We want a self-driving picking robot for tomato greenhouses: a small battery vehicle with a robot arm that finds ripe trusses and old leaves, cuts them and carries what it picks. Growers can't get enough hands, and the training centres want one that students can drive and take apart. Figure on 40 a year, and I'd like the build cost under €35,000. The arm should be our own work, not a complete bought one, because we want to repair it joint by joint.

The paths are soil and ground sheet with hoses lying about, and there are no rails. The vehicle can be 750 mm wide and 1.2 m long at most, not counting the arm when it reaches out, and under 200 kg. It needs 70 mm clear under the belly and 0.7 m/s, and it has to be able to turn on a 10° ramp. The air is warm and damp, with dew and some spray, but nobody hoses it down. Make it 48 V to suit our chargers. Reckon on 400 W on average, for 3.5 hours per charge.

The arm has to reach 800 mm from its shoulder and carry 5 kg at the flange, tool included. Our other tools need an ISO 9409-1-50-4-M6 flange. The picking tool must cut stalks of 4 to 10 mm and not drop a 0.5 kg truss. We need room on board for 5 kg of fruit. The operator gets our usual 12-inch monitor (VESA 75), a keyboard and an emergency stop, and the robot must stop for anyone in its path.

The designer's answer:

**What the brief loads**

I size the drive for the full 200 kg, or 1962 N. The worst case is a turn on the 10° ramp. Slope takes 341 N and rolling at 10% takes 193 N, so each track pushes 267 N. Scrubbing round adds 0.7 × 1962 × 0.48 / (4 × 0.544) = 303 N. The total is 570 N per side.

The arm's worst case is full stretch, level, with 5 kg at the flange. The tool's is a 10 mm stalk that has to be held before it is cut.

**Soft paths: tracks, with the battery between them**

Four wheels would be cheaper, but each stands on a patch about as big as a palm. Two tracks 120 wide, with 480 mm between the end road wheels, spread 1962 N to about 17 kPa on soil.

The hull is a tub 400 wide between the tracks, with a wider box above them. A flat box wholly above the tracks would be simpler to fold, but it would lift the 12 kg battery by about 235 mm and the deck with it. In the tub the battery ends at 314 mm above the ground, just under the equipment trays. The deck is at 460 and the belly at 80.

The hull is mostly 3 mm S235, laser-cut, folded and welded. At 40 a year no press tool pays. Deck and covers are aluminium: 4 mm steel plates in the deck would add about 8 kg.

**Turning on the ramp**

The track's cords run at 79.5 mm radius on the sprocket, so 570 N needs 45 Nm. A 400 W motor at 3000 rpm through 30:1 gives about 34 Nm, which is too little. The 750 W size is rated at 65 Nm and 110 peak at the sprocket. At 100 rpm it drives 0.83 m/s.

The sprocket is a star wheel with ten pockets that push the track's lugs. Wheels run on sealed 6004 bearings between a welded inner plate and a screwed outer plate. A jack bolt moves the idler by 12 mm each way.

**An arm from two sizes of joint**

Six axes let the tool come at a stalk from many sides. The links are 408 and 376, and the last wrist lies 102.5 further on, which makes 886 mm.

At full stretch the payload gives 5 × 9.81 × 0.92 = 45 Nm at the shoulder. The links, by estimated masses, add (8.5 × 0.20 + 3.5 × 0.66 + 2.8 × 0.85) × 9.81 = 63 Nm. The large joint must hold 108 Nm. Its 2 Nm motor gives 2 × 101 × 0.7 = 141 Nm through a size 25 strain wave gear, whose limits are 140 on average and 200 for repeated peaks. The brake holds 2.5 × 101 = 252 Nm.

One joint size throughout would save drawings. Three large joints at the wrist, however, add about 8 kg near the end and some 68 Nm, and the shoulder would then need 176. So J1 to J3 are large and J4 to J6 are small. The first wrist sees about 9 Nm and is rated at 14.

Each joint is a closed module with gear, motor, brake, encoders and board. Its hub enters a socket in the next link and is held by radial screws under a rubber band. In a large joint 200 Nm puts 200 / (0.052 × 12) = 320 N on each M3 screw. That seam is where the arm comes apart for repair.

**Castings and tubes**

The housings are sand-cast A356 with milled seats. Milling them from solid would turn most of a large block into chips, and die-casting tools don't pay at 40 to 120 of a kind a year. The upper arm could be one long casting. Instead it is two identical housings on a tube of 83 mm, so one pattern serves both ends. The three wrists also share one pattern. The caps are printed, which needs no mould.

**Holding the stalk before cutting it**

A gripper and a separate cutter would need two motors. Here two jaws pivot between plates, and one nut on an M6 spindle swings both by 21°. A sprung finger with a rubber pad leads each jaw by 2°, so the pads close first. The spring starts at 1.4 N/mm × 7.25 mm = 10 N. Even on a 3 mm stalk the pads press with about 13 N, and with friction of 0.4 on two pads that holds 10 N. The truss weighs 5 N.

I allow 60 N to shear a stalk and 20 N to push the finger back, 46 mm from the pivot: 3.7 Nm per jaw. The spindle's 0.4 Nm gives about 500 N at 20% efficiency, or 250 N on each 16 mm lever: 4.0 Nm. That margin is thin, and the blades' rubbing takes 45 × 0.2 × 0.046 = 0.4 Nm, which uses it up. Such a cut thus needs slightly more than the rated 0.4 Nm. The motor's peak is 0.7 Nm, but how often it bears more than its rating has to be worked out.

**Seeing past the arm**

A camera on the wrist would take payload and lose its view among leaves. Two cameras stand 480 apart in hoods on a mast at one side, about 1.19 m above the ground, and look across the deck at the crop on the other side. The robot therefore picks on one side only, and it should look while the arm is folded.

**Fruit, operator and power**

The wire basket stands over the nose on a post of slotted profile, which can be clamped a little higher or lower. Beside the arm it would be in the arm's way. The console, monitor and stop button are at the rear.

The battery is 48 V, 40 Ah, of lithium NMC cells. Iron phosphate burns less readily and ages more slowly, but the same case holds only 30 Ah of it: 1440 Wh / 400 W = 3.6 h if it is run flat, and 3% of ageing uses up that margin. 40 Ah of it would take 173 mm along the hull instead of 130, and the hull would have to be about 45 mm longer, or the front cross beam would bar the battery's way out. Of NMC, 104 round cells of 5 Ah are enough, 13 in series and 8 side by side, and they fit in one layer of 14 by 8. They hold 13 × 3.6 V × 40 Ah = 1872 Wh, or 4.7 h.

Arm and tracks never run together, so an 80 A breaker covers both. The stop button drops two contactors in series and sets all the brakes. Range sensors stop the tracks for anything within 0.6 m ahead.

**Cables**

Power and CAN run through the hollow joints from board to board. Each lead is gripped at both ends of its tube and twists only between them. The tool's own cable runs outside in a 10 mm conduit, in loops between ties. Leading it inside would need room in the wrists' 7 mm tubes, which the bus and its clamps already fill.

**Assembly and service**

The hull is welded and coated first. Running gear, battery, wired trays, console and deck follow. Joints are built on the bench and stacked outward from the foot, and each cap closes once its leads are plugged in. Foam seals the deck, covers and hatch. The fans draw through filters, and the tub has drains.

**Check against the brief**

- Width 750: met, 672 over the bearing caps' screws.
- Length 1200: met, 1075 from basket to track.
- Mass under 200 kg: about 180 kg estimated with the cables, to be weighed.
- Belly clearance 70: met, 80. Beside the belly, the tracks' inner plates reach down to 40.
- 0.7 m/s: met, 0.83 at rated motor speed.
- Turn on a 10° ramp: 45 Nm needed, 65 available; grip to be tested.
- Soil, ground sheet and hoses: 17 kPa on soil; whether turning tracks tear the sheet or drag a hose is to be tested.
- Reach 800: met, 886 to the last wrist.
- 5 kg: met at the flange face. At the jaws 5 kg would overload the first wrist, so they are rated at 0.5 kg.
- Flange, VESA 75 and keyboard: met, with four M6 on a circle of 50 and four M4 at 75 x 75, though the keyboard only rests on the deck. It needs a holder for the drive, which isn't in the model yet.
- Stalks 4 to 10 mm and the 0.5 kg truss: to be tested, because of the cutting margin.
- 5 kg of fruit: the weight is met, as 5 kg is 49 N and the tray is laid out for 60 N. All of that at the front clamp, on the post's width alone, gives 60 × 84 × 6 / (40 × 4²) = 47 MPa, and 5052-H32 yields at 160. Whether 5 kg of trusses fits in the basket's 9 litres or so is to be tested.
- 48 V: met, but the battery is full at 54.6 V. Whether the buyer's chargers stop there has to be asked before the first charge, as the battery's protection board should only be the second guard.
- 3.5 h at 400 W: met by the sum, 4.7 h when new and 1872 × 0.8 / 400 = 3.7 h once ageing has taken a fifth, if it is run flat. With a tenth left in it, it gives 1872 × 0.9 / 400 = 4.2 h when new, and is down to 3.5 h once ageing has taken a sixth. The run itself is to be tested.
- Repair joint by joint: met for the drives, which come apart by screws and a nut, though the bus lead has to be unsoldered first.
- Damp and spray: to be tested.
- Stopping for people: missed, and people could be hurt. The range sensors act through the ordinary controls, not through the safety relay, and don't stop the arm. Before release, safety-rated devices that detect people in its way, forward or back, and within the arm's reach must trip that relay; they will take some thousands of the €35,000. As the relay is reset only by hand, it is to be tested that leaves don't trip it too. What has to be worked out is how the devices tell people from the crop, which also stands within the arm's reach.
- Emergency stop: to be tested.
- Driving, by itself or with a student at the keyboard, and finding trusses and leaves: not shown. The programs have to be written, and it has to be worked out how much of the crop both cameras see, as they look out parallel.
- €35,000: not costed; the parts list, safety devices included, has to be priced before release. Folded sheet, two joint sizes, shared castings and printed caps serve it.

The model doesn't have the safety-rated devices that detect people yet.

Two trade-offs remain. With the conduit tied on, the controller must keep the wrists within 90° of their parked angles. And the battery charges in place, but to replace it the basket, hatch, front deck and front tray come off first.

design.py (build123d, millimetres) builds the pieces and their assembly, and ends with product, the parts list, where each made piece names the folder of its shop programs. Its other words: bodies: what moves as one, the first standing still; joins: how the copies of a body hold; joints: a tree, each at 0 in the pose drawn; stops: copies that meet at the end of a range; loops: pins that close a linkage; couples: gears, screws, belts and cables; followers: pushed along until they touch; rolls: how it runs on the floor; springs: their two ends; cables: drawn only; order: each copy with the way it comes from, and how far; show: about six seconds of the product at work; along: threaded on before the wire is fixed; carries: the load of its use; yearly: how many are made in a year; spec: the ratings, loads, sizes and flows of such a product; drives: what moves each axis; tools: tool points with their payload. Part 1 of 6:

FILE: design.py
"""Greenhouse picking robot: a six-axis arm, a stereo mast and a basket on a tracked hull."""

import math
from collections import defaultdict
from types import SimpleNamespace

from build123d import *


def sin(degrees):
    return math.sin(math.radians(degrees))


def cos(degrees):
    return math.cos(math.radians(degrees))


def tan(degrees):
    return math.tan(math.radians(degrees))


# ---------------------------------------------------------------- sizes

PITCH = {2: 0.4, 3: 0.5, 4: 0.7, 5: 0.8, 6: 1.0, 8: 1.25, 10: 1.5, 12: 1.0, 20: 1.0}  # M12 and M20 are fine, for sockets
CLEAR = {2: 2.4, 3: 3.4, 4: 4.5, 5: 5.5, 6: 6.6, 8: 9.0, 10: 11.0}
HEAD = {2: 3.8, 3: 5.5, 4: 7.0, 5: 8.5, 6: 10.0, 8: 13.0}
CLINCH = {3: (4.2, 6.3, 1.5), 4: (5.4, 7.9, 2.0), 5: (6.4, 8.7, 2.0), 6: (8.7, 11.0, 4.0)}  # hole, body, height
PLAY = 0.03  # a side, on pilots and bonded seats
GRIP, SOFT_GRIP = 0.015, 0.04  # a side, at press fits in metal and at the rims of seals
SEAT = 0.005  # a side, at bearing rings: k5 where they are tight, H6 where they slide
REAMED = 0.01  # a side, round a dowel that slides
BALLS = 0.6  # by which the balls of a bearing stand in its outer ring

# Arm: lengths between the axes, and the angles at which it stands
SHOULDER_HEIGHT, SHOULDER_OFFSET, UPPER_ARM, ELBOW_OFFSET, FOREARM, WRIST_OFFSET, FLANGE_OFFSET = 122, 140.5, 408, 121.5, 376, 102.5, 94
POSE = {"base": -4, "shoulder": -35, "elbow": 135, "wrist 1": 84, "wrist 2": 96, "wrist 3": -68}
TRAVEL = 175
GEAR_RATIO = 101
JOINT_GAP = 0.5
SOCKET_DEPTH, BAND_WIDTH, BAND_SCREW_AT, BAND_SCREW_SUNK, BAND_STEP = 12, 8.5, 4, 0.1, 1.5
BAND_SCREW_SHIFT = 5  # one screw of each ring stands out of step, so that a hub fits its socket one way only
ZERO_MARK = 3.5
CREASE, CREASE_SLANT = 0.8, 12  # the step round each barrel near its output end, which falls toward the branch
SEAM_SLANT, GASKET, GASKET_SQUEEZED, BAND_STRETCH = 10, 1.5, 1.0, 0.025
CAP_WALL, CAP_TAPER, CAP_SEAT, CAP_SCREW_ANGLES = 2.5, 1.5, 5, (60, 180, 300)
PILLAR, READER_FLANGE, BOARD_T, BOARD_SLOT, BRAKE_GRIP = 12, 2, 1.6, 2, 4.5
BRAKE_ANGLES, PILLAR_ANGLES = (0, 120, 240), (60, 180, 300)
NOTCH_ANGLE, LEAD_ANGLE, BRAKE_LEAD_ANGLE, ENCODER_LEAD_ANGLE = 90, 110, 218, 258
SPRING_ROOM, SPRING_T, SPRING_SQUEEZE = 1.2, 0.3, 0.2  # wave spring ahead of the rotor's front bearing
BEARING_PLATE, BEARING_NIP = 2.5, 0.04  # clamps the rear bearing's flange, which stands so far out of the motor can
BUS_HOLE_PITCH, BUS_GROMMET_LIP, BUS_BUSH, BUS_BUSH_LIP, BUS_SQUEEZE = 22, 1, 8, 1.5, 0.2  # solder holes, in degrees, and clamps of a bus lead
LIP = 0.3  # by which a seal's lip is smaller than its track, a side
MOTOR_RING, OUTPUT_RING, AIR_GAP, FLAT_DEPTH = 4, 2, 0.5, 0.8  # encoders, and the flat on the rotor shaft
TUBE_GRIP, TUBE_NUT, TUBE_PITCH = 6, 5, 1  # the cable tube in its hub


def joint_size(**sizes):
    """One size of joint module, in radii and heights; z runs from the output end to the cap."""
    j = SimpleNamespace(**sizes)
    j.branch = j.radius - 1
    j.lip = j.branch - BAND_STEP
    j.race_from = j.spline_top + 1
    j.adapter = j.race_top + j.hat
    j.can = j.adapter + j.plate
    j.ledge = j.can + j.plate
    j.ledge_top = j.ledge + j.ledge_length
    j.front_bearing = j.can - j.bearing[2]
    j.spring = j.front_bearing - SPRING_ROOM
    j.shaft_seal_to = j.spring - 0.5
    j.boss_from = j.shaft_seal_to - j.shaft_seal[2] - 1
    j.pocket = 1 - j.nose_seal[2]
    j.hub_floor = j.pocket - TUBE_GRIP
    j.stator_from = j.can + 2
    j.stack_from = j.stator_from + j.end_turns
    j.stack_to = j.stack_from + j.stack
    j.rear_bearing = j.stack_to + j.end_turns + 1.5
    j.bearing_to = j.rear_bearing + j.bearing[2]
    j.can_to, j.brake_from = j.bearing_to - BEARING_NIP, j.bearing_to + BEARING_PLATE
    j.disc_from, j.flat_from = j.brake_from + 0.5, j.brake_from + 1.5
    j.brake_to = j.brake_from + j.brake_length
    j.board = j.brake_to + READER_FLANGE + PILLAR
    j.outer_socket, j.socket_z = j.board_radius - 2, j.board + BOARD_T + 2.5
    j.cable_way, j.core_pitch = (j.can_radius + j.radius - j.wall) / 2 + 0.5, j.core + 0.3
    j.journal, j.tube = j.bearing[0] / 2, j.tube_bearing[0] / 2
    j.flat = j.journal - 0.5 - FLAT_DEPTH
    j.shaft_from, j.wave_from, j.motor_ring = j.pocket + 0.5, 2.5, j.brake_to + AIR_GAP
    j.shaft_to = j.motor_ring + MOTOR_RING
    j.output_ring = j.shaft_to + AIR_GAP
    j.reader_head = j.output_ring + OUTPUT_RING + AIR_GAP
    j.tube_from, j.tube_to = j.hub_floor - TUBE_NUT - 1, j.reader_head + j.tube_bearing[2] + 0.5
    j.notch_from = j.stack_to + j.end_turns / 2 - 1
    j.screw_angles = [360 / j.screws * (k + 0.5) for k in range(j.screws)]
    j.hub_angles = [j.hub_turn + 360 / j.hub_screws * k for k in range(j.hub_screws)]
    j.band_angles = [j.screw_angles[0] + BAND_SCREW_SHIFT, *j.screw_angles[1:]]
    return j


# Gear SHG-25 (12 M4 on 102, 16 M4 on 77) and SHG-14 (8 M3 on 64, 8 M3 on 44), frameless motors of 85 and 50, bearings 6805 and 6803
# (flanged at the rear), and 6702 and 6700 on the cable tubes; bearings and seals are given as bore, outside and width, and circlips to DIN 471
# as groove diameter, groove width, thickness, ring width and lug
LARGE = joint_size(name="Large", radius=58.5, wall=4.5, centre=61, length=141, seam=114, cap_edge=6, cap_circle=52, blend=6, crease=22,
                   spigot=52, hub_hollow=32, web=5, screws=12, hub_screws=16, hub_turn=11.25, screw=4, gear_screw_length=35, hub_screw_length=16,
                   gear=55, gear_circle=51, spline=42.5, spline_circle=38.5, spline_top=12, cup=31.5, race=44, race_top=31, hat=3,
                   plate=3, ledge_bore=47, ledge_length=14, bearing=(25, 37, 7), stator=42.5, stator_bore=26, stack=26, end_turns=6, can_radius=45.5,
                   bearing_flange=(40, 1.5), circlip=(23.9, 1.3, 1.2, 3, 4.4),
                   rotor_seat=14, shaft_bore=9, tube_body=8.5, tube_bore=6, tube_bearing=(15, 21, 4), tube_nut=19,
                   hub_seal=(100, 112, 6), hub_seal_at=2, shaft_seal=(25, 32, 4), nose_seal=(22, 28, 4),
                   brake=40, brake_length=18, brake_circle=35, board_radius=43, board_hole=4.5, bus_socket=41, bus_holes=20, bus_drill=3, core=3, phase=1.8, notch=6)
SMALL = joint_size(name="Small", radius=38.5, wall=4, centre=43, length=100, seam=78, cap_edge=4, cap_circle=33, blend=4, crease=14,
                   spigot=33, hub_hollow=16, web=4, screws=8, hub_screws=8, hub_turn=0, screw=3, gear_screw_length=25, hub_screw_length=10,
                   gear=35, gear_circle=32, spline=25, spline_circle=22, spline_top=8, cup=18, race=26.5, race_top=21, hat=2,
                   plate=2.5, ledge_bore=29, ledge_length=10.5, bearing=(17, 26, 5), stator=25, stator_bore=15, stack=14, end_turns=4, can_radius=27.5,
                   bearing_flange=(28, 1), circlip=(16.2, 1.1, 1, 2.3, 3.8),
                   rotor_seat=9.5, shaft_bore=6, tube_body=5.5, tube_bore=3.5, tube_bearing=(10, 15, 4), tube_nut=16,
                   hub_seal=(60, 72, 4), hub_seal_at=1.5, shaft_seal=(17, 23, 3), nose_seal=(15, 21, 3),
                   brake=25, brake_length=12, brake_circle=21.5, board_radius=27.5, board_hole=3.5, bus_socket=24.8, bus_holes=14, bus_drill=2.15, core=2.2, phase=1.2, notch=4)
CAST_STOCK = 2
SHOULDER_MOUTH = SHOULDER_OFFSET - LARGE.centre - JOINT_GAP
WRIST_MOUTH = WRIST_OFFSET - SMALL.centre - JOINT_GAP
LINK_FACE, LINK_BRANCH, LINK_PILOT, LINK_PILOT_DEPTH, LINK_CIRCLE = 70, 53, 40.5, 6, 47
LINK_ANGLES = [45 * (k + 0.5) for k in range(8)]
UPPER_TUBE, UPPER_TUBE_BORE, COLLAR_HEIGHT, COLLAR_GRIP, SHOULDER_COLLAR, COLLAR_ROUND = 41.5, 35.5, 22, 12, 57, 8
COLLAR_GROOVE = (14, 1.5, 0.4)  # height, width and depth, on the elbow's collar
COLLAR_DOWEL, TUBE_SCREW_AT, TUBE_SCREW_SUNK, TUBE_SCREW_ANGLES = (4, 12), 7, 0.25, (45, 135, 225, 315)  # they clock elbow to shoulder
ELBOW_DROP, ELBOW_MOUTH, ELBOW_WALL = ELBOW_OFFSET - LARGE.centre - JOINT_GAP, 72, 4.5
FOREARM_TUBE, FOREARM_BORE, FOREARM_LENGTH = 37, 29.5, FOREARM - ELBOW_MOUTH - WRIST_MOUTH
FOREARM_SOCKET = 20  # in the elbow, where the tube is bonded as well as screwed
FOOT_RADIUS, FOOT_FLANGE, FOOT_CIRCLE, FOOT_PLUG_AT = 85, 20, 74, 36
FOOT_HEIGHT = SHOULDER_HEIGHT - LARGE.centre - JOINT_GAP
FOOT_TURN, FOOT_DOWEL, FOOT_DOWEL_OUT = -90, (6, 24), 8  # the dowels stand so far out of the deck, under arm and mast
PLUG_RELIEF, PLUG_RELIEF_FROM = 19, 3  # in the flange under the plug, for the latch studs as the socket is screwed in
FLANGE_LENGTH, FLANGE_ROOM, FLANGE_PLUG_AT = FLANGE_OFFSET - SMALL.centre - JOINT_GAP, 34, 23
ISO_PILOT, ISO_RECESS, ISO_CIRCLE, ISO_DOWEL_ANGLE = 31.5, 15.75, 25, 45  # ISO 9409-1-50-4-M6
CONDUIT, GLAND_ELBOW, TIE_T, TIE_EYE = 10, 15, 1.2, 12

# Tool; z runs out from the flange face
ADAPTER_DISC, NECK, BODY_FROM, BODY_TO, BODY_W, BODY_T, BODY_GROOVE = 6, 15, 20, 100, 42, 32, (6.5, 2.5, 1.2)
BODY_SPIGOT, BODY_SPIGOT_LENGTH, BODY_WALL, TOOL_MOTOR, TOOL_MOTOR_LENGTH, TOOL_MOTOR_CIRCLE, TOOL_MOTOR_PILOT = 13, 12, 5, 11, 55, 8.5, 5
BODY_TOP_HOLE, BODY_SIDE_HOLE = (15, 57), (11, 79)  # spare M3 threads, across and along
HEAD_T, HEAD_AT, HEAD_W, HEAD_L, HEAD_TAIL, HEAD_SCREW, POST_X, POST_D = 3, 126, 76, 54, 78, (16.5, 88), 31, 7
END_PLATE, END_SCREWS = 3, [(-16.5, -11.5), (16.5, 11.5)]
PIVOT_X, PIVOT_AT, PIVOT_D, JAW_T, JAW_LENGTH, JAW_OPEN, JAW_BOSS, JAW_FACE, JAW_BACK = 16, 124, 5, 20, 60, 21, 6.5, -4, 3
JAW_MIDDLE, JAW_SPACER, JAW_FLOAT = (JAW_FACE + JAW_BACK) / 2, 8, 0.1  # each jaw stands so far off the middle, on the side of its lever
JAW_LUG_T, JAW_LUG_PAST = 4, 2  # the open jaw's stop, and how far it reaches past the middle of its head post
# A sprung finger leads each jaw by 2 degrees, and gives way to 7.5 behind it. Before the edges meet, the pads hold a stalk of 3 with 13 N,
# and one of 12 with 19 N
FINGER_T, FINGER_PLAY, FINGER_FROM, FINGER_EAR, FINGER_LEAD, FINGER_GIVE = 1.2, 0.25, 8, 14, 2, 7.5
PAD_T, PAD_W, PAD_FROM = 3, 18, 24
FINGER_FACE = PAD_T - PIVOT_X
FINGER_STOP, FINGER_STOP_AT = (3, 12), 18
FINGER_SPRING, SPRING_POCKET = {"wire": 0.8, "outer": 8.5, "active_coils": 5.5, "free_length": 22, "fitted_length": 14.75}, (10.2, 5.5)
BLADE, COUNTER_BLADE, BLADE_OVERLAP = (1.5, 25), (1.2, 35), 2.5  # thickness and bevel, and how far the edges pass each other
BLADE_EDGE = -PIVOT_X - BLADE_OVERLAP / 2
BLADE_FROM, BLADE_SCREWS = 22, [(JAW_MIDDLE, y) for y in (29, 39, 53)]
HEEL_FROM, HEEL_TIP = 16.5, -26.5  # behind the throat the heels lie on each other even when the jaws are open
SHIM = COUNTER_BLADE[0] - 2 * JAW_FLOAT  # lays the blade's flat on that of the counter blade
DISC_SPRING, DISC_SPRINGS, DISC_ROOM = (5.2, 10, 0.25), 4, 1.6  # DIN 2093 C10, in series; they press the flats together with 45 N
NUT_W, NUT_FRONT, NUT_THREAD, NUT_PIN, SPINDLE_TIP = 12, 5, 10, 4, 114.5
TOOL_TORQUE, STALK_FORCE, PAD_FORCE, STALK_AT = 0.4, 60, 20, 46  # N m at the spindle; N to shear a stalk and to push a finger back, so far from the pivot
NUT_STROKE = 2 * PIVOT_X * tan(JAW_OPEN / 2)
NUT_BACK = PIVOT_AT - NUT_STROKE / 2 - BODY_TO  # with the jaws shut, the nut seats on the body

# Hull
DECK, DECK_T, SHEET, BEND = 460, 4, 3, 3
RIM = DECK - DECK_T
HALF, TUB, FLOOR, SPONSON, RIM_FLANGE = 268, 200, 80, 315, 30
NOSE, CORNER, SIDE_FROM, BELLY_FROM, BROW_TOP, BROW_BACK = -462, -345, -325, -265, -433, -365
CONSOLE_TOP, REAR, CONSOLE_BOTTOM, BELLY_TOP = 327, 427, 222, 250
CONSOLE_KNEE, CHIN_MIDDLE = DECK - (REAR - CONSOLE_TOP), (NOSE + SIDE_FROM) / 2
DECK_HALF, DECK_SEAMS, DECK_SCREW_Y = HALF - 2, (-120, 116), 252
SEAM_GAP, SEAM_SEAL, DECK_END = 2, 3, CONSOLE_TOP - 3  # a foam strip is squeezed in each seam of the deck
RIM_SEAL, RIM_GROOVE, RIM_SEAL_Y, RIM_SEAL_X, RIM_SEAL_BEND = 4, (5, 2), 244, (-335, -405), 20  # the same strip, in a groove under the deck
WINDOW, WINDOW_LEDGE, FRAME_LAP, COVER_SEAL = (-215, 343, 225, 426), 10, 4, (6, 4.5)  # behind each side cover; the seal's width and thickness
DRAINS, DRAIN = [(x, s * 170) for x in (-190, 100, 400) for s in (-1, 1)], 8
DECK_EDGE_SCREWS = [(x, s * DECK_SCREW_Y) for x in (-249, -130, -110, 107, 125, 302) for s in (-1, 1)]
DECK_PAD_SCREWS = [(-32, y) for y in (-178, -100, 100, 178)]
DECK_BROW_SCREWS = [(-416, y) for y in (-107, 107)]
HATCH_X, HATCH_W, HATCH_L, HATCH_CORNER, HATCH_WINDOW, COVER_T = -127, 80, 410, 24, (44, 330), 2
HATCH_SCREWS = [(HATCH_X + a * x, b * y) for x, y in ((13, 196), (31, 172), (31, 45)) for a in (-1, 1) for b in (-1, 1)]
COVER_SCREWS = [(x, z) for x in (-185, 0, 185) for z in (335, 434)]
BEAM, BEAM_WALL, BEAM_X, BEAM_Z, PAD_HALF, ARM_PAD_T = 40, 3, 90, 427, 237, 15
NUT_PLATE, NUT_PLATE_T, CHIN_SLOT, CHIN_SLOTS = 14, 5, (90, 5.5), 11
GROMMETS, GROMMET_HOLE = ((0, 140), (8, 188)), 26
ARM_LEAD, MAST_LEADS = 11, [(-4, 6, 5), (4, 6, 5), (0, -4, CONDUIT)]  # x, y and diameter in the mast's grommet
BUTTON_HOLE, BUTTON_ROWS, BUTTON_COLUMNS, METER_Y, METER = 22.3, (54, 102), (-45, 9, 118, 171, 224), 62, (45, 24)
CONSOLE_SCREW, CONSOLE_BACK_Z, CONSOLE_LOW_SCREWS, CONSOLE_LOW_Z, LUG = (72, 250), 338, (-188, 0, 188), 236, 30
STOP_AT, SENSOR_HOLE, REAR_SENSORS, RATING_PLATE = (214, 335), 18.3, ((-98, 326), (98, 326)), (132, 68, 298)
HINGE_Y, HINGE_Z, HINGE_W, HINGE_LEAF, HINGE_T, HINGE_SCREWS = 145, 219, 50, 26, 2, ((-15, 17), (15, 17))
FLAP_HALF, FLAP_BOTTOM, FLAP_LIP, SILL = 188, 96, 20, 114
SERVICE_X, SERVICE_Z, SERVICE_HALF, SERVICE_TOP, SERVICE_TOE = 375, 162, 65, 200, 417  # the panel behind the flap
SERVICE_SCREWS = [(x, s * 55) for x in (392, 409) for s in (-1, 1)]
ISOLATOR, CHARGE_SOCKET = (-29, 64, 52, 50, 52, 4), (36, 44, 30, 45, 34, 3)  # y, flange, body, its length, screw pitch and screw
SWITCH_FLANGE = 4
LIGHT_Z, LIGHT_SCREWS, NOSE_SENSOR_Z = 398, (-58, 58), 356
FRONT_SENSORS = (-110, 0, 110)  # they watch the lane ahead
FAN, FAN_SCREWS, FAN_Y, FAN_DOWN, FILTER, OUTLET_MAT = 80, 71.5, 110, 85, (86, 10), (110, 135, 5)

# Running gear
TRACK_Y, TRACK_W, TRACK_T, RIB_H, RIB_W, LUG_W, LUG_H = 272, 120, 9, 6, 9, 22, 14
SPROCKET_AT, SPROCKET_R, SPROCKET_TEETH, SPROCKET_W, SPROCKET_POCKET = (378, 155), 75, 10, 40, 17
IDLER_AT, IDLER_R, ROAD_R, ROAD_XS = (-313, 165), 65, 50, (-220, -60, 100, 260)
TRACK_CORD = TRACK_T / 2  # from the inside; along the cords the track has 38 pitches of 50
ROAD_Z = RIB_H + TRACK_T + ROAD_R
WHEEL_W, GROOVE_W, GROOVE_DEPTH, WHEEL_BEARING = 68, 26, 17, (20, 42, 12)
PLATE_T, OUTER_PLATE_Y, AXLE_COLLAR = 6, 322, 13
INNER_PLATE_GAP, OUTER_PLATE_GAP = 25, 35  # from the track, so that a hose or a stone under it, or its sag, doesn't bring it onto a plate
AXLE_FROM = TUB + PLATE_T
YOKE_T, YOKE_BACK, JACK_X, JACK_BAR, TENSION_TRAVEL = 6, 80, -183, 25, 12
JACK_BOLT, JACK_SEAT, SPANNER_ROOM = 90, 2, 30
IDLER_PLATE, IDLER_PLATE_T, IDLER_PLATE_SCREWS = (-20, -20, 92, 20), 3, (36, 71)  # from the idler's axle
OUTPUT_SHAFT, KEY, GEARBOX, GEARBOX_LENGTH, GEARBOX_CIRCLE, GEARBOX_PILOT = 12.5, (8, 7, 36), 40, 88, 35, 25
BEARING_CAP, BEARING_CAP_CIRCLE, CAP_SPIGOT, CAP_FLOAT, CAP_WASHER = 38, 32, 25, 1.2, (4.3, 12, 1.6)

# Equipment on the trays and the floor, as length, width, height, x, y
TRAYS, TRAY_HALF, TRAY_Z, TAB = {"Front tray": (-331, -123), "Rear tray": (-111, 290)}, 232, SPONSON + SHEET, 12
TRAY_SCREWS = [(x, s * 219) for x in (-300, -135, 120, 272) for s in (-1, 1)]
BATTERY, BATTERY_X, BATTERY_TAB, BATTERY_GRIP = (340, 130, 225), -190, 20, (100, 80, 30)
UNITS = {"Arm controller": [(170, 230, 80, -224, -90)], "Computer": [(170, 150, 62, -224, 125)],
         "Track driver": [(96, 140, 36, -42, -130), (96, 140, 36, -42, 130)], "Braking shunt": [(96, 70, 40, -42, 0)]}
TRAY_HOLES, TRAY_HOLE = [(60, y) for y in (-150, 0, 150)], 50
RAIL_X, RAIL_LENGTH, RAIL_UNIT_HALF, RAIL_SCREWS = 175, 456, 44, (-185, 185)
RAIL_UNITS = {"Control fuse": (18, 70, [-216]), "Breaker": (36, 70, [-188]), "Contactor": (45, 76, [-146, -100]), "Precharge relay": (18, 70, [-67]),
              "Safety relay": (23, 76, [-45]), "Converter 24 V": (40, 74, [-12]), "Converter 12 V": (40, 74, [30]), "Tool driver": (23, 70, [63]),
              "Network switch": (30, 70, [91]), "Terminal block": (60, 42, [138]), "Charge fuse": (18, 70, [179]), "Charge relay": (18, 70, [199])}

# Mast; x and y run from the middle between the posts, z from the deck
MAST_AT, POST, POST_WALL, POST_FOOT, SPLAY, MAST_FOOT_T = (5, 235), 25, 2, 108, 7.5, 10
MAST_BOLTS = [(x, y) for x in (-58, 58) for y in (-20, 21)]
MAST_DOWELS = [(x, -13) for x in (-40, 40)]
BAR_HEIGHTS, PANEL_FROM, PANEL_TO, PANEL_T, PANEL_FLANGE = (62, 222, 422), 12, 452, 2, 28
HOOD_AT, HOOD_TILT, HOOD_T, HOOD_LENGTH, HOOD_H = (240, -18.5, 637), 4, 1.5, 203, 120
HOOD_FLAT, HOOD_SIDE, HOOD_TIP = 59, 82, 159
HOOD_SCREWS, HOOD_CABLE = [(x, y) for x in (-48, 48) for y in (-40, 40)], (-48, 18.5, 9)
CHEEK, GUSSET, PEDESTAL, CAMERA_BRACKET, CAMERA = (56, 92), (52, 48), (70, 34, 96), 40, 29
CAMERA_LOOP = 70  # a camera's lead turns so far behind its middle

# Basket
BASKET_AT, BASKET_RIM_Z, BASKET_SIDE, BASKET_CORNER, RIM_WIRE, WIRE, WIRE_PITCH, WIRE_BEND = (-432, 8), 725, 345, 100, 5, 2.5, 35, 5
BASKET_POST_X, BASKET_FOOT, BASKET_FOOT_T, BASKET_FOOT_SCREWS = -398, (66, 84), 5, [(x, y) for x in (-20, 20) for y in (-33, 33)]
SLEEVE, SLEEVE_HEIGHT, STEM, STEM_LENGTH, STEM_SCREWS = 45, 88, 40, 120, (52, 74)
T_SLOT, T_SLOT_LIP, T_SLOT_DEPTH, T_SLOT_ROOM, SLOT_NUT = 8, 4, 12, 16, 40  # profile 40 x 40, slot 8
BASKET_TRAY, BASKET_TRAY_X, BASKET_TRAY_TOP, CLAMP_X = 220, -425, 618, 70

# Monitor and keyboard
MONITOR_AT, MONITOR_LEAN, MONITOR, SCREEN, MONITOR_BACK, BEZEL_T, VESA = (389, 0, 634), 22, (345, 252), (262, 190), (290, 205, 45), 10, 75
PANE_ROOM = 1.5
STAND_X, STAND_FOOT, STAND_FOOT_X, STAND_FOOT_T, COLUMN, VESA_PLATE = 307, (60, 160), 295, 12, (30, 50), 100
STAND_SCREWS = [(x, y) for x in (-18, 18) for y in (-62, 62)]
KEYBOARD_AT, KEYBOARD, KEYBOARD_LEAN, KEY_PITCH, MOUSE_AT = (221, -24), (430, 136, 28), 3.5, 19, (236, 230)


# ---------------------------------------------------------------- features that many pieces share


def outline(*points):
    """A face through these corners; a third number rounds that corner, or chamfers it if negative."""
    corners, ends = [Vector(*p[:2]) for p in points], []
    for k, at in enumerate(corners):
        size = points[k][2] if len(points[k]) > 2 else 0
        a, b = (corners[k - 1] - at).normalized(), (corners[(k + 1) % len(corners)] - at).normalized()
        half = a.get_angle(b) / 2
        back = size / tan(half) if size > 0 else -size
        ends.append((at + a * back, at + (a + b).normalized() * size * (1 / sin(half) - 1) if size > 0 else None, at + b * back))
    with BuildSketch() as sketch:
        with BuildLine():
            for k, (start, crown, end) in enumerate(ends):
                if (start - ends[k - 1][2]).length > 1e-6:
                    Line(ends[k - 1][2], start)
                if crown is not None:
                    ThreePointArc(start, crown, end)
                elif (end - start).length > 1e-6:
                    Line(start, end)
        make_face()
    return sketch.sketch


def oblong(x0, y0, x1, y1, corner=0):
    return outline((x0, y0, corner), (x1, y0, corner), (x1, y1, corner), (x0, y1, corner))


def centred(width, height, corner=0):
    return oblong(-width / 2, -height / 2, width / 2, height / 2, corner)


def strip(path, t, radius):
    """The section of a sheet that is bent along the path; the metal lies to its left."""
    points = [Vector(*p) for p in path]
    ways = [(b - a).normalized() for a, b in zip(points, points[1:])]
    near, far = [], []
    for k, p in enumerate(points):
        before, after = ways[max(k - 1, 0)], ways[min(k, len(ways) - 1)]
        turn, middle = before.cross(after).Z, (before + after).normalized()
        q = p + Vector(-middle.Y, middle.X) * (t / middle.dot(after))
        sizes = (0, 0) if abs(turn) < 1e-9 else (radius + t, radius) if turn > 0 else (radius, radius + t)
        near.append((p.X, p.Y, sizes[0]))
        far.append((q.X, q.Y, sizes[1]))
    return outline(*near, *far[::-1])


def turned(*profile, at=Location(), mode=Mode.ADD):
    """Revolves a profile of radii and heights about the z axis of a place."""
    plane = Plane(at)
    revolve(at * (Plane.XZ * outline(*profile)), Axis(plane.origin, plane.z_dir), mode=mode)


def ring(bore, radius, z0, z1, edge=0, **how):
    turned((bore, z0), (radius, z0, -edge), (radius, z1, -edge), (bore, z1), **how)


def block(x0, y0, z0, x1, y1, z1, corner=0, mode=Mode.ADD):
    extrude(Pos(0, 0, z0) * oblong(x0, y0, x1, y1, corner), z1 - z0, mode=mode)


def facing(origin, z, x=None):
    """A place whose z axis points that way."""
    return Plane(origin, x_dir=x, z_dir=z).location


def on(points, z=0):
    return [Pos(x, y, z) for x, y in points]


def around(radius, angles, z=0):
    return [Pos(radius * cos(a), radius * sin(a), z) for a in angles]


def radial(radius, angles, z):
    return [Rot(0, 0, a) * Pos(radius, 0, z) * Rot(0, 90, 0) for a in angles]


FLIP = Rot(180, 0, 0)


def flipped(places):
    return [p * FLIP for p in places]


def square(side):
    return [(a * side / 2, b * side / 2) for a in (-1, 1) for b in (-1, 1)]


def holes(profile, places):
    """Cuts a hole of this profile (radii and depths) at each place, down its z axis."""
    with BuildPart() as cutter:
        turned((0, -profile[0][1]), *[(r, -depth) for r, depth in profile], *([(0, -profile[-1][1])] if profile[-1][0] else []))
    with Locations(*places):
        add(cutter.part, mode=Mode.SUBTRACT)


def plain(d, depth, above=0):
    return [(d / 2, -above), (d / 2, depth)]


def tapped(d, depth, above=0):
    """A blind thread, and the tap drill's run-out under it."""
    core, end = (d - PITCH[d]) / 2, depth + 3 * PITCH[d]
    return [(d / 2, -above), (d / 2, depth), (core, depth), (core, end), (0, end + core / tan(70))]


def drilled(d, depth, above=0):
    return [(d / 2, -above), (d / 2, depth), (0, depth + d / 2 / tan(70))]


def reamed(d, depth, run_out=1):
    """A blind hole for a dowel, and the drill's run-out under it."""
    core, end = round(d - 0.2, 1) / 2, depth + run_out
    return [(d / 2, 0), (d / 2, depth), (core, depth), (core, end), (0, end + core / tan(70))]


def countersunk(d, depth, above=0):
    """For ISO 10642."""
    return [(1.12 * d + above, -above), (CLEAR[d] / 2, 1.12 * d - CLEAR[d] / 2), (CLEAR[d] / 2, depth)]


def counterbored(d, seat, depth, above=0):
    """For ISO 4762."""
    return [(HEAD[d] / 2 + 0.5, -above), (HEAD[d] / 2 + 0.5, seat), (CLEAR[d] / 2, seat), (CLEAR[d] / 2, depth)]


def box_tube(w, h, wall, z0, z1, start=(0, 0), end=(0, 0)):
    """A length of box section along z; start and end: mitre and bevel of the two cuts."""
    with BuildSketch() as section:
        RectangleRounded(w, h, 1.5 * wall)
        RectangleRounded(w - 2 * wall, h - 2 * wall, 0.5 * wall, mode=Mode.SUBTRACT)
    extrude(Pos(0, 0, z0 - 2 * w) * section.sketch, z1 - z0 + 4 * w)
    split(bisect_by=Plane((0, 0, z0), z_dir=(-tan(start[0]), -tan(start[1]), 1)), keep=Keep.TOP)
    split(bisect_by=Plane((0, 0, z1), z_dir=(-tan(end[0]), -tan(end[1]), 1)), keep=Keep.BOTTOM)


def other_hand(piece, plane):
    with BuildPart() as part:
        add(piece)
        mirror(about=plane, mode=Mode.REPLACE)
    return part.part


def simple_ring(bore, radius, z0, z1, edge=0):
    with BuildPart() as part:
        ring(bore, radius, z0, z1, edge)
    return part.part


def thread(d, start, end, male=False, pitch=None):
    return {"male": male, "d": d, "pitch": pitch or PITCH[d], "from": list(start), "to": list(end)}


def threads_in(d, depth, places):
    return [thread(d, p.position, (p * Pos(0, 0, -depth)).position) for p in places]


# ---------------------------------------------------------------- standard parts


def make_screw(standard, d, length):
    """ISO 4762, ISO 7380, ISO 10642 or ISO 4017."""
    r, tip = d / 2, [(d / 2, -length, -0.1 * d), (0, -length)]
    with BuildPart() as part:
        if standard == "ISO4762":
            top, key = d, 0.8 * d
            turned((0, top), (HEAD[d] / 2, top, -0.1 * d), (HEAD[d] / 2, 0), (r, 0), *tip)
        elif standard == "ISO7380":
            top, key, rim = 0.55 * d, 0.62 * d, 0.95 * d if d < 8 else 0.875 * d
            turned((0, top), (0.42 * d, top), (0.8 * rim, 0.3 * d), (rim, 0.08 * d), (rim, 0), (r, 0), *tip)
        elif standard == "ISO10642":
            top, key = 0, 0.62 * d
            turned((0, 0), (1.12 * d, 0), (r, -0.62 * d), *tip)
        else:
            top, key = 0.64 * d, 0
            turned((0, 0), (r, 0), *tip)
            extrude(hexagon(1.6 * d), top)
        if key:
            extrude(Pos(0, 0, top) * hexagon(key), -0.42 * d, mode=Mode.SUBTRACT)
    return part.part


def hexagon(flats):
    with BuildSketch() as sketch:
        RegularPolygon(flats / 2, 6, major_radius=False)
    return sketch.sketch


def make_set_screw(d, length):
    """ISO 4026."""
    with BuildPart() as part:
        turned((0, 0), (d / 2, 0), (d / 2, -length, -0.12 * d), (0, -length))
        extrude(hexagon(0.45 * d), -0.75 * d, mode=Mode.SUBTRACT)
    return part.part


def make_nut(d, flats, height):
    with BuildPart() as part:
        extrude(hexagon(flats), height)
        holes(plain(d, height), [Pos(0, 0, height)])
    return part.part


def make_clinch_nut(d):
    shank, body, height = CLINCH[d]
    with BuildPart() as part:
        turned((d / 2, -0.9), (shank / 2, -0.9), (shank / 2, 0), (body / 2, 0), (body / 2, height), (d / 2, height))
    return part.part


def make_dowel(d, length):
    return simple_ring(0, d / 2, 0, length, 0.1 * d)


def make_inner_ring(bearing):
    """With its row of balls as one bead."""
    bore, outside, width = bearing
    land = bore / 2 + 0.16 * (outside - bore)
    with BuildPart() as part:
        turned((bore / 2, 0), (land, 0), (land, width / 2 - BALLS), (land + BALLS, width / 2), (land, width / 2 + BALLS), (land, width), (bore / 2, width))
    return part.part


def make_outer_ring(bearing):
    bore, outside, width = bearing
    land = bore / 2 + 0.16 * (outside - bore) + 0.1
    with BuildPart() as part:
        turned((land, 0), (outside / 2, 0, -0.3), (outside / 2, width, -0.3), (land, width), (land, width / 2 + BALLS), (land + BALLS, width / 2),
               (land, width / 2 - BALLS))
    return part.part


def make_flanged_outer_ring(j):
    """Its seal lies a little under its face."""
    (_, outside, width), (flange, thick) = j.bearing, j.bearing_flange
    with BuildPart() as part:
        add(make_outer_ring(j.bearing))
        ring(outside / 2 - 1, flange / 2, width - thick, width)
        ring(0, outside / 2 - 1, width - 0.3, width, mode=Mode.SUBTRACT)
    return part.part


def make_circlip(j):
    """DIN 471."""
    groove, _, thick, width, lug = j.circlip
    with BuildPart() as part:
        with BuildSketch():
            with Locations((-0.25 * width, 0)):
                Circle(groove / 2 + 0.75 * width)
            with Locations(*around((groove + lug) / 2 - 0.3, (-15, 15))):
                Circle(lug / 2)
                Circle(0.22 * lug, mode=Mode.SUBTRACT)
            Circle(groove / 2, mode=Mode.SUBTRACT)
            add(oblong(0, -0.08 * groove, groove, 0.08 * groove), mode=Mode.SUBTRACT)
        extrude(amount=thick)
    return part.part


def make_lip_seal(seal):
    """Its lip looks along z, at the grease, and is drawn as it stands before the shaft opens it."""
    bore, rim, width = seal[0] / 2, seal[1] / 2 + SOFT_GRIP, seal[2]
    with BuildPart() as part:
        turned((bore + 0.4, 0), (rim, 0), (rim, width, -0.3), (rim - 0.8, width), (rim - 0.8, 0.9), (bore + 1.4, 0.9),
               (bore + 1.1, 0.8 * width), (bore + 0.4, 0.8 * width), (bore - LIP, 0.6 * width), (bore + 0.4, 0.3 * width))
    return part.part


def make_wave_spring(bearing):
    """Three waves of strip with a gap, on the outer ring alone; drawn a little higher than its room."""
    rim, width, wave = bearing[1] / 2 - 0.3, (bearing[1] - bearing[0]) / 3 - 2, (SPRING_ROOM + SPRING_SQUEEZE - SPRING_T) / 2
    with BuildPart() as part:
        for a in range(10, 351, 10):
            with BuildSketch(Plane.XZ.rotated((0, 0, a))):
                with Locations((rim - width / 2, SPRING_ROOM / 2 + wave * sin(3 * a))):
                    Rectangle(width, SPRING_T)
        loft()
    return part.part


# ---------------------------------------------------------------- arm: castings, tubes and caps


def seam(j):
    """The slanted face on which the cap sits."""
    return Pos(0, 0, j.seam) * Rot(0, -SEAM_SLANT, 0)


def cap_screws(j, above):
    return [Pos(j.cap_circle * cos(a), j.cap_circle * sin(a), j.seam + j.cap_circle * cos(a) * tan(SEAM_SLANT) + above) for a in CAP_SCREW_ANGLES]


def branch_end(j, mouth):
    return Pos(mouth, 0, j.centre) * Rot(0, 90, 0)


def band_screws(j, radius):
    return radial(radius, j.band_angles, -BAND_SCREW_AT)


def socket(j, at):
    """Takes a hub's spigot: a bore with a lead-in, a step for the seam band, and a ring of countersunk holes."""
    turned((0, 0), (j.spigot + 0.6, 0), (j.spigot, -0.6), (j.spigot, -SOCKET_DEPTH), (0, -SOCKET_DEPTH), at=at, mode=Mode.SUBTRACT)
    ring(j.lip, j.branch + 0.5, -BAND_WIDTH, 0, at=at, mode=Mode.SUBTRACT)
    holes(countersunk(3, j.lip - j.spigot + 0.5, 0.5), [at * p for p in band_screws(j, j.lip - BAND_SCREW_SUNK)])


def housing_skin(j, branch, mouth, top):
    with BuildPart() as part:
        ring(0, j.radius, -10, top)
        ring(0, branch, -mouth, 0, at=branch_end(j, mouth) * Rot(0, 0, 180))
        fillet([e for e in part.edges() if e.geom_type == GeomType.BSPLINE], j.blend)
        for z, radius in ((j.crease - 1.5, j.radius - 0.4), (j.crease, j.radius + CREASE), (1.8 * j.crease, j.radius - 0.4)):
            with BuildSketch(Plane(Pos(0, 0, z) * Rot(0, CREASE_SLANT, 0))):
                Ellipse(radius / cos(CREASE_SLANT), radius)
        loft(ruled=True)
    return part.part


def housing_room(j, bore, mouth, z0, z1):
    """The hollow as cast: the gear's end, the ledge, the motor's room with three ribs, and the branch."""
    inside, rib = j.radius - j.wall, j.cap_circle - j.ledge_bore
    with BuildPart() as pocket:
        ring(0, bore, -mouth, 0, at=branch_end(j, mouth))
        ring(0, j.radius, -20, j.ledge_top, mode=Mode.SUBTRACT)
        block(-1, -j.radius, -20, 0.74 * j.radius, j.radius, j.ledge_top, mode=Mode.SUBTRACT)
    with BuildPart() as part:
        turned((0, z0), (j.gear - CAST_STOCK, z0), (j.gear - CAST_STOCK, j.ledge - CAST_STOCK), (j.ledge_bore, j.ledge - CAST_STOCK),
               (j.ledge_bore, j.ledge_top), (inside, j.ledge_top), (inside, z1), (0, z1))
        add(pocket.part)
        for a in CAP_SCREW_ANGLES:
            extrude(Rot(0, 0, a) * Pos(0, 0, j.ledge_top) * outline((j.ledge_bore + 0.3, -rib, rib - 1), (j.radius - 1, -rib - 2),
                                                                    (j.radius - 1, rib + 2), (j.ledge_bore + 0.3, rib, rib - 1)),
                    z1 - j.ledge_top, mode=Mode.SUBTRACT)
    return part.part


def housing(j, branch, bore, mouth):
    """A joint's barrel and branch, with the seats of gear and seal, the cap's seam and the zero mark machined."""
    seal, shoulder = j.hub_seal[1] / 2, j.hub_seal_at + j.hub_seal[2]
    with BuildPart() as part:
        add(housing_skin(j, branch, mouth, j.length))
        add(housing_room(j, bore, mouth + 1, -11, j.length + 1), mode=Mode.SUBTRACT)
        split(bisect_by=Plane.XY, keep=Keep.TOP)
        split(bisect_by=Plane(seam(j)), keep=Keep.BOTTOM)
        turned((0, 0), (seal + 0.6, 0), (seal, 0.6), (seal, shoulder), (j.gear + PLAY, shoulder), (j.gear + PLAY, j.ledge), (0, j.ledge), mode=Mode.SUBTRACT)
        holes(drilled(ZERO_MARK, 2.5, 0.5), [Pos(j.radius + j.blend + 2, 0, j.centre + branch)])
        holes(tapped(j.screw, j.gear_screw_length - (j.ledge - j.race_from) + 2 * PITCH[j.screw]), flipped(around(j.gear_circle, j.screw_angles, j.ledge)))
        holes(tapped(3, 7.5, 1), cap_screws(j, 0))
    return part.part


SHOULDER_BRANCH = (LARGE, LARGE.branch, LARGE.spigot - CAST_STOCK, SHOULDER_MOUTH)
WRIST_BRANCH = (SMALL, SMALL.branch, SMALL.spigot - CAST_STOCK, WRIST_MOUTH)
LINK_BRANCH_SIZES = (LARGE, LINK_BRANCH, LINK_PILOT - CAST_STOCK, LINK_FACE)
LINK_DOWEL = Pos(LINK_CIRCLE, 0, 0)


def make_shoulder_housing():
    with BuildPart() as part:
        add(housing(*SHOULDER_BRANCH))
        socket(LARGE, branch_end(LARGE, SHOULDER_MOUTH))
    return part.part


def make_wrist_housing():
    with BuildPart() as part:
        add(housing(*WRIST_BRANCH))
        socket(SMALL, branch_end(SMALL, WRIST_MOUTH))
    return part.part


def make_link_housing():
    """At both ends of the upper arm."""
    face = branch_end(LARGE, LINK_FACE)
    with BuildPart() as part:
        add(housing(*LINK_BRANCH_SIZES))
        turned((0, 0), (LINK_PILOT + 0.6, 0), (LINK_PILOT, -0.6), (LINK_PILOT, -LINK_PILOT_DEPTH), (0, -LINK_PILOT_DEPTH), at=face, mode=Mode.SUBTRACT)
        holes(tapped(5, 9.5), [face * p for p in around(LINK_CIRCLE, LINK_ANGLES)])
        holes(reamed(COLLAR_DOWEL[0] - 2 * GRIP, COLLAR_DOWEL[1] / 2), [face * LINK_DOWEL])
    return part.part


def elbow_bend(wall=(0, 0, 0)):
    """Circles that turn a quarter from the large seam to the forearm; wall: at the start, middle and end."""
    pivot = Vector(ELBOW_MOUTH - BAND_WIDTH, 0, -BAND_WIDTH)
    sections = []
    for angle in range(0, 91, 15):
        inner, outer = (pivot - Vector((pivot.X + s * LARGE.branch) * cos(angle), 0, (ELBOW_DROP - BAND_WIDTH + s * SMALL.branch) * sin(angle))
                        for s in (-1, 1))
        across = (inner - outer).normalized()
        inset = wall[1] + (wall[0 if angle < 45 else 2] - wall[1]) * cos(2 * angle) ** 2
        sections.append(Face(Wire.make_circle((inner - outer).length / 2 - inset,
                                              Plane((inner + outer) / 2, x_dir=across, z_dir=across.cross(Vector(0, -1, 0))))))
    return sections


ELBOW_END = Pos(ELBOW_MOUTH, 0, -ELBOW_DROP) * Rot(0, 90, 0)
ELBOW_SOCKETS = [(LARGE, Location(), SOCKET_DEPTH), (SMALL, ELBOW_END, FOREARM_SOCKET)]


def elbow_body(large, small, past, wall=(0, 0, 0)):
    with BuildPart() as part:
        loft(elbow_bend(wall))
        ring(0, large, -BAND_WIDTH, past)
        ring(0, small, -BAND_WIDTH, past, at=ELBOW_END)
    return part.part


def elbow_room(past):
    large, small = LARGE.spigot - CAST_STOCK, SMALL.spigot - CAST_STOCK
    return elbow_body(large, small, past, (LARGE.branch - large, ELBOW_WALL, SMALL.branch - small))


def make_elbow():
    with BuildPart() as part:
        add(elbow_body(LARGE.lip, SMALL.lip, 0))
        add(elbow_room(1), mode=Mode.SUBTRACT)
        for j, at, depth in ELBOW_SOCKETS:
            turned((0, 0), (j.spigot + 0.6, 0), (j.spigot, -0.6), (j.spigot, -depth), (0, -depth), at=at, mode=Mode.SUBTRACT)
            holes(countersunk(3, j.lip - j.spigot + 0.5, 0.5), [at * p for p in band_screws(j, j.lip - BAND_SCREW_SUNK)])
    return part.part


FOOT_BOLTS = around(FOOT_CIRCLE, (45, 135, 225, 315))
FOOT_DOWELS = around(FOOT_CIRCLE, (90, 270))
FOOT_SOCKET = Pos(0, 0, FOOT_HEIGHT) * Rot(0, 0, FOOT_TURN)
FOOT_PLUG = radial(LARGE.branch - 2, [90], FOOT_PLUG_AT)[0]


def make_arm_foot():
    """It has a pair of pin holes on each axis; the pair across the hull takes the dowels."""
    bore = LARGE.spigot - 3
    with BuildPart() as part:
        turned((bore, 0), (FOOT_RADIUS, 0, -1), (FOOT_RADIUS, FOOT_FLANGE, -1.5), (LARGE.branch, FOOT_FLANGE, 2), (LARGE.branch, FOOT_HEIGHT),
               (bore, FOOT_HEIGHT))
        socket(LARGE, FOOT_SOCKET)
        holes(plain(CLEAR[8], FOOT_FLANGE), [Pos(0, 0, FOOT_FLANGE) * p for p in FOOT_BOLTS])
        holes(plain(FOOT_DOWEL[0] + 2 * REAMED, FOOT_FLANGE), around(FOOT_CIRCLE, (0, 180), FOOT_FLANGE))
        holes(reamed(FOOT_DOWEL[0] + 2 * REAMED, FOOT_DOWEL_OUT + 2, 0.5), flipped(FOOT_DOWELS))
        holes([(13.5, -3), (13.5, 0), (10, 0), (10, 9)], [FOOT_PLUG])
        ring(0, PLUG_RELIEF, PLUG_RELIEF_FROM, FOOT_RADIUS, at=FOOT_PLUG, mode=Mode.SUBTRACT)
    return part.part


def make_upper_tube():
    half = UPPER_ARM / 2 - LINK_FACE
    end, shoulder, seat = half + LINK_PILOT_DEPTH - 1, half - COLLAR_HEIGHT, LINK_PILOT - PLAY
    with BuildPart() as part:
        turned((UPPER_TUBE_BORE, -end), (seat, -end, -0.6), (seat, -shoulder), (UPPER_TUBE, -shoulder), (UPPER_TUBE, shoulder),
               (seat, shoulder), (seat, end, -0.6), (UPPER_TUBE_BORE, end))
        holes(plain(4, seat - UPPER_TUBE_BORE + 0.5), [p for s in (-1, 1) for p in radial(seat, TUBE_SCREW_ANGLES, s * (half - TUBE_SCREW_AT))])
    return part.part


def tube_screws(radius):
    return radial(radius - TUBE_SCREW_SUNK, TUBE_SCREW_ANGLES, TUBE_SCREW_AT)


def collar(radius, *side):
    """Dowelled and bolted to its housing before the tube is bonded and screwed into it; side: the upper part of its outside."""
    with BuildPart() as part:
        turned((LINK_PILOT, 0, -0.4), (radius, 0, -0.5), *side, (LINK_PILOT, COLLAR_HEIGHT, -0.4))
        holes(counterbored(5, COLLAR_HEIGHT - COLLAR_GRIP, COLLAR_HEIGHT), around(LINK_CIRCLE, LINK_ANGLES, COLLAR_HEIGHT))
        holes(countersunk(4, radius - LINK_PILOT + 0.5, 0.5), tube_screws(radius))
        holes(reamed(COLLAR_DOWEL[0] + 2 * REAMED, COLLAR_DOWEL[1] / 2 + 1, 0.5), [LINK_DOWEL * FLIP])
    return part.part


def make_shoulder_collar():
    return collar(SHOULDER_COLLAR, (SHOULDER_COLLAR, COLLAR_HEIGHT, COLLAR_ROUND))


def make_elbow_collar():
    r, (z, width, depth) = LINK_BRANCH, COLLAR_GROOVE
    return collar(r, (r, z), (r - depth, z), (r - depth, z + width), (r, z + width), (r, COLLAR_HEIGHT, -1))


def make_forearm_tube():
    seat, near, far = SMALL.spigot - PLAY, 1 - FOREARM_SOCKET, FOREARM_LENGTH + SOCKET_DEPTH - 1
    with BuildPart() as part:
        turned((FOREARM_BORE, near), (seat, near, -0.6), (seat, 0), (FOREARM_TUBE, 0), (FOREARM_TUBE, FOREARM_LENGTH), (seat, FOREARM_LENGTH),
               (seat, far, -0.6), (FOREARM_BORE, far))
        holes(plain(3, seat - FOREARM_BORE + 0.5),
              [end * p for end in (Location(), Pos(0, 0, FOREARM_LENGTH) * Rot(0, 180, 0)) for p in band_screws(SMALL, seat)])
    return part.part


FLANGE_FACE = Pos(0, 0, -FLANGE_LENGTH) * FLIP
FLANGE_SCREWS = around(ISO_CIRCLE, (0, 90, 180, 270))
FLANGE_DOWEL = around(ISO_CIRCLE, [ISO_DOWEL_ANGLE])[0]
FLANGE_PLUG = radial(SMALL.branch - 1.2, [0], -FLANGE_PLUG_AT)[0]


def make_tool_flange():
    face = -FLANGE_LENGTH
    with BuildPart() as part:
        turned((0, face + 6), (ISO_RECESS, face + 6), (ISO_RECESS, face, -0.5), (ISO_PILOT, face, -0.5), (ISO_PILOT, face + 2), (SMALL.branch, face + 2, -1.5),
               (SMALL.branch, 0), (SMALL.spigot - 3, 0), (SMALL.spigot - 3, -FLANGE_ROOM), (0, -FLANGE_ROOM))
        socket(SMALL, Location())
        holes(tapped(6, 12), [FLANGE_FACE * p for p in FLANGE_SCREWS])
        holes(reamed(6 + 2 * REAMED, 7), [FLANGE_FACE * FLANGE_DOWEL])
        holes([(8, -2), (8, 0), (6, 0), (6, 9)], [FLANGE_PLUG])
    return part.part

def cap(j):
    """A cup that is cut on the slant, with three screw wells."""
    low, top = j.seam - 15, j.radius - CAP_TAPER
    with BuildPart() as part:
        turned((j.radius - CAP_WALL, low), (j.radius, low), (j.radius, j.seam), (top, j.length, j.cap_edge), (0, j.length), (0, j.length - CAP_WALL),
               (top - CAP_WALL, j.length - CAP_WALL, j.cap_edge - CAP_WALL), (j.radius - CAP_WALL, j.seam))
        for at in around(j.cap_circle, CAP_SCREW_ANGLES):
            ring(0, 4.4, low, j.length - 2.4, at=at)
        split(bisect_by=Plane(Pos(0, 0, GASKET_SQUEEZED) * seam(j)), keep=Keep.TOP)
        holes([(3, -40), (3, 0), (CLEAR[3] / 2, 0), (CLEAR[3] / 2, 12)], cap_screws(j, GASKET_SQUEEZED + CAP_SEAT))
    return part.part


def make_large_cap():
    face, groove, pitch = LARGE.cap_circle - 4.5, 2, 5.5
    with BuildPart() as part:
        add(cap(LARGE))
        with BuildSketch(Plane.XY.offset(LARGE.length)):
            with Locations(*[(s * (13 + k * pitch), 0) for k in range(6) for s in (-1, 1)]):
                Rectangle(groove, 2 * face)
            Circle(face, mode=Mode.INTERSECT)
        extrude(amount=-0.8, mode=Mode.SUBTRACT)
    return part.part


def make_small_cap():
    with BuildPart() as part:
        add(cap(SMALL))
        with BuildSketch(Plane.XY.offset(SMALL.length)):
            Circle(SMALL.cap_circle - 4)
            Rectangle(30, 2 * SMALL.radius, mode=Mode.SUBTRACT)
        extrude(amount=-0.7, mode=Mode.SUBTRACT)
    return part.part


def make_cap_gasket(j):
    stretch, inside = 1 / cos(SEAM_SLANT), j.radius - j.wall
    spots = [(j.cap_circle * cos(a) * stretch, j.cap_circle * sin(a)) for a in CAP_SCREW_ANGLES]
    with BuildPart() as part:
        with BuildSketch():
            Ellipse((j.radius - 0.2) * stretch, j.radius - 0.2)
            Ellipse(inside * stretch, inside, mode=Mode.SUBTRACT)
            with Locations(*spots):
                Circle(4)
                Circle(1.9, mode=Mode.SUBTRACT)
        extrude(amount=GASKET)
    return part.part


def make_seam_band(j):
    # Its bore is drawn as bought, and its outside as stretched
    return simple_ring(j.lip * (1 - BAND_STRETCH), j.radius + 0.2, -BAND_WIDTH, 0.2, 0.4)


def make_cable_tie(radius):
    """Round a link and the conduit that lies on it."""
    def loop(grow):
        far, small = radius + CONDUIT / 2, CONDUIT / 2
        angle = math.degrees(math.acos((radius - small) / far))
        with BuildSketch() as sketch:
            Circle(radius + grow)
            with Locations((far, 0)):
                Circle(small + grow)
            Polygon(*[(x + (r + grow) * cos(angle), s * (r + grow) * sin(angle)) for x, r,
                      s in ((0, radius, -1), (far, small, -1), (far, small, 1), (0, radius, 1))], align=None)
        return sketch.sketch

    with BuildPart() as part:
        extrude(loop(TIE_T), 2, both=True)
        extrude(Rot(0, 0, 75) * oblong(radius + 0.5, -3, radius + 5, 3), 3.2, both=True)
        extrude(loop(0), 4, both=True, mode=Mode.SUBTRACT)
    return part.part


EYE_AT = FOREARM_TUBE + TIE_T + TIE_EYE / 2


def make_forearm_tie():
    """The conduit slides in its eye, so that the wrists draw on the loop at the elbow."""
    with BuildPart() as part:
        ring(0, TIE_EYE / 2 + TIE_T + 0.3, -3, 3, at=Pos(EYE_AT, 0, 0))
        ring(0, FOREARM_TUBE + TIE_T, -2, 2)
        extrude(Rot(0, 0, 75) * oblong(FOREARM_TUBE + 0.5, -3, FOREARM_TUBE + 5, 3), 3.2, both=True)
        holes(plain(TIE_EYE, 8), [Pos(EYE_AT, 0, 4)])
        holes(plain(2 * FOREARM_TUBE, 8), [Pos(0, 0, 4)])
    return part.part


# ---------------------------------------------------------------- arm: inside a joint


def make_hub(j):
    """Joins the gear's rigid ring to the next link; its collar is the hub seal's track, and its pocket holds the seal of the shaft's nose."""
    end, seat, flange, top = -JOINT_GAP - SOCKET_DEPTH + 1, j.spigot - PLAY, j.gear - 0.2, j.race_from - j.screw - 0.5
    track, pocket, bore = j.hub_seal[0] / 2, j.nose_seal[1] / 2, j.tube + PLAY
    with BuildPart() as part:
        turned((bore, j.hub_floor), (j.hub_hollow, j.hub_floor), (j.hub_hollow, end), (seat, end, -0.6), (seat, -JOINT_GAP), (flange, -JOINT_GAP),
               (flange, j.hub_seal_at - 0.5), (track, j.hub_seal_at - 0.5), (track, top, -0.8), (j.spline + PLAY, top, -0.5), (j.spline + PLAY, 1),
               (pocket, 1, -0.4), (pocket, j.pocket), (bore, j.pocket, -0.2))
        holes(counterbored(j.screw, -j.web - end, 1 - end), flipped(around(j.spline_circle, j.hub_angles, end)))
        holes(tapped(3, j.spigot - j.lip + 11.3), [Pos(0, 0, -JOINT_GAP) * p for p in band_screws(j, seat)])
    return part.part


def make_cable_tube(j):
    """A nut draws its front shoulder onto the hub, and its rear shoulder sets the output encoder's air gap; it never touches the rotor."""
    journal = j.tube + SEAT
    with BuildPart() as part:
        turned((j.tube_bore, j.tube_from, -0.3), (j.tube, j.tube_from, -0.5), (j.tube, j.pocket), (j.tube_body, j.pocket), (j.tube_body, j.output_ring),
               (journal, j.output_ring), (journal, j.tube_to, -0.3), (j.tube_bore, j.tube_to, -0.3))
    return part.part


def gear_holes(j, top, depth):
    holes(plain(CLEAR[j.screw], depth), around(j.gear_circle, j.screw_angles, top))


def spline_threads(j):
    return flipped(around(j.spline_circle, j.hub_angles, 1))


def make_circular_spline(j):
    with BuildPart() as part:
        ring(j.cup + 0.1, j.spline, 1, j.spline_top, 0.4)
        holes(plain(j.screw, j.spline_top - 1), spline_threads(j))
    return part.part


def make_flexspline(j):
    with BuildPart() as part:
        turned((j.cup - 0.6, 2), (j.cup, 2), (j.cup, j.adapter - 1), (j.race, j.adapter - 1), (j.race + 1, j.race_top),
               (j.gear, j.race_top), (j.gear, j.adapter), (j.cup - 0.6, j.adapter))
        gear_holes(j, j.adapter, j.hat)
    return part.part


def make_wave_generator(j):
    top, rim = j.spline_top - 0.5, j.cup - 0.7
    with BuildPart() as part:
        turned((j.journal - 0.5, j.wave_from), (rim, j.wave_from), (rim, top), (rim - 5, top), (rim - 5, top - 2), (j.journal + 2, top - 2),
               (j.journal + 2, top), (j.journal - 0.5, top))
    return part.part


def make_output_outer_race(j):
    with BuildPart() as part:
        ring(j.race + 0.1, j.gear, j.race_from, j.race_top, 0.4)
        gear_holes(j, j.race_top, j.race_top - j.race_from)
    return part.part


def make_output_inner_race(j):
    return simple_ring(j.cup + 2, j.race, j.spline_top, j.race_top - 1)
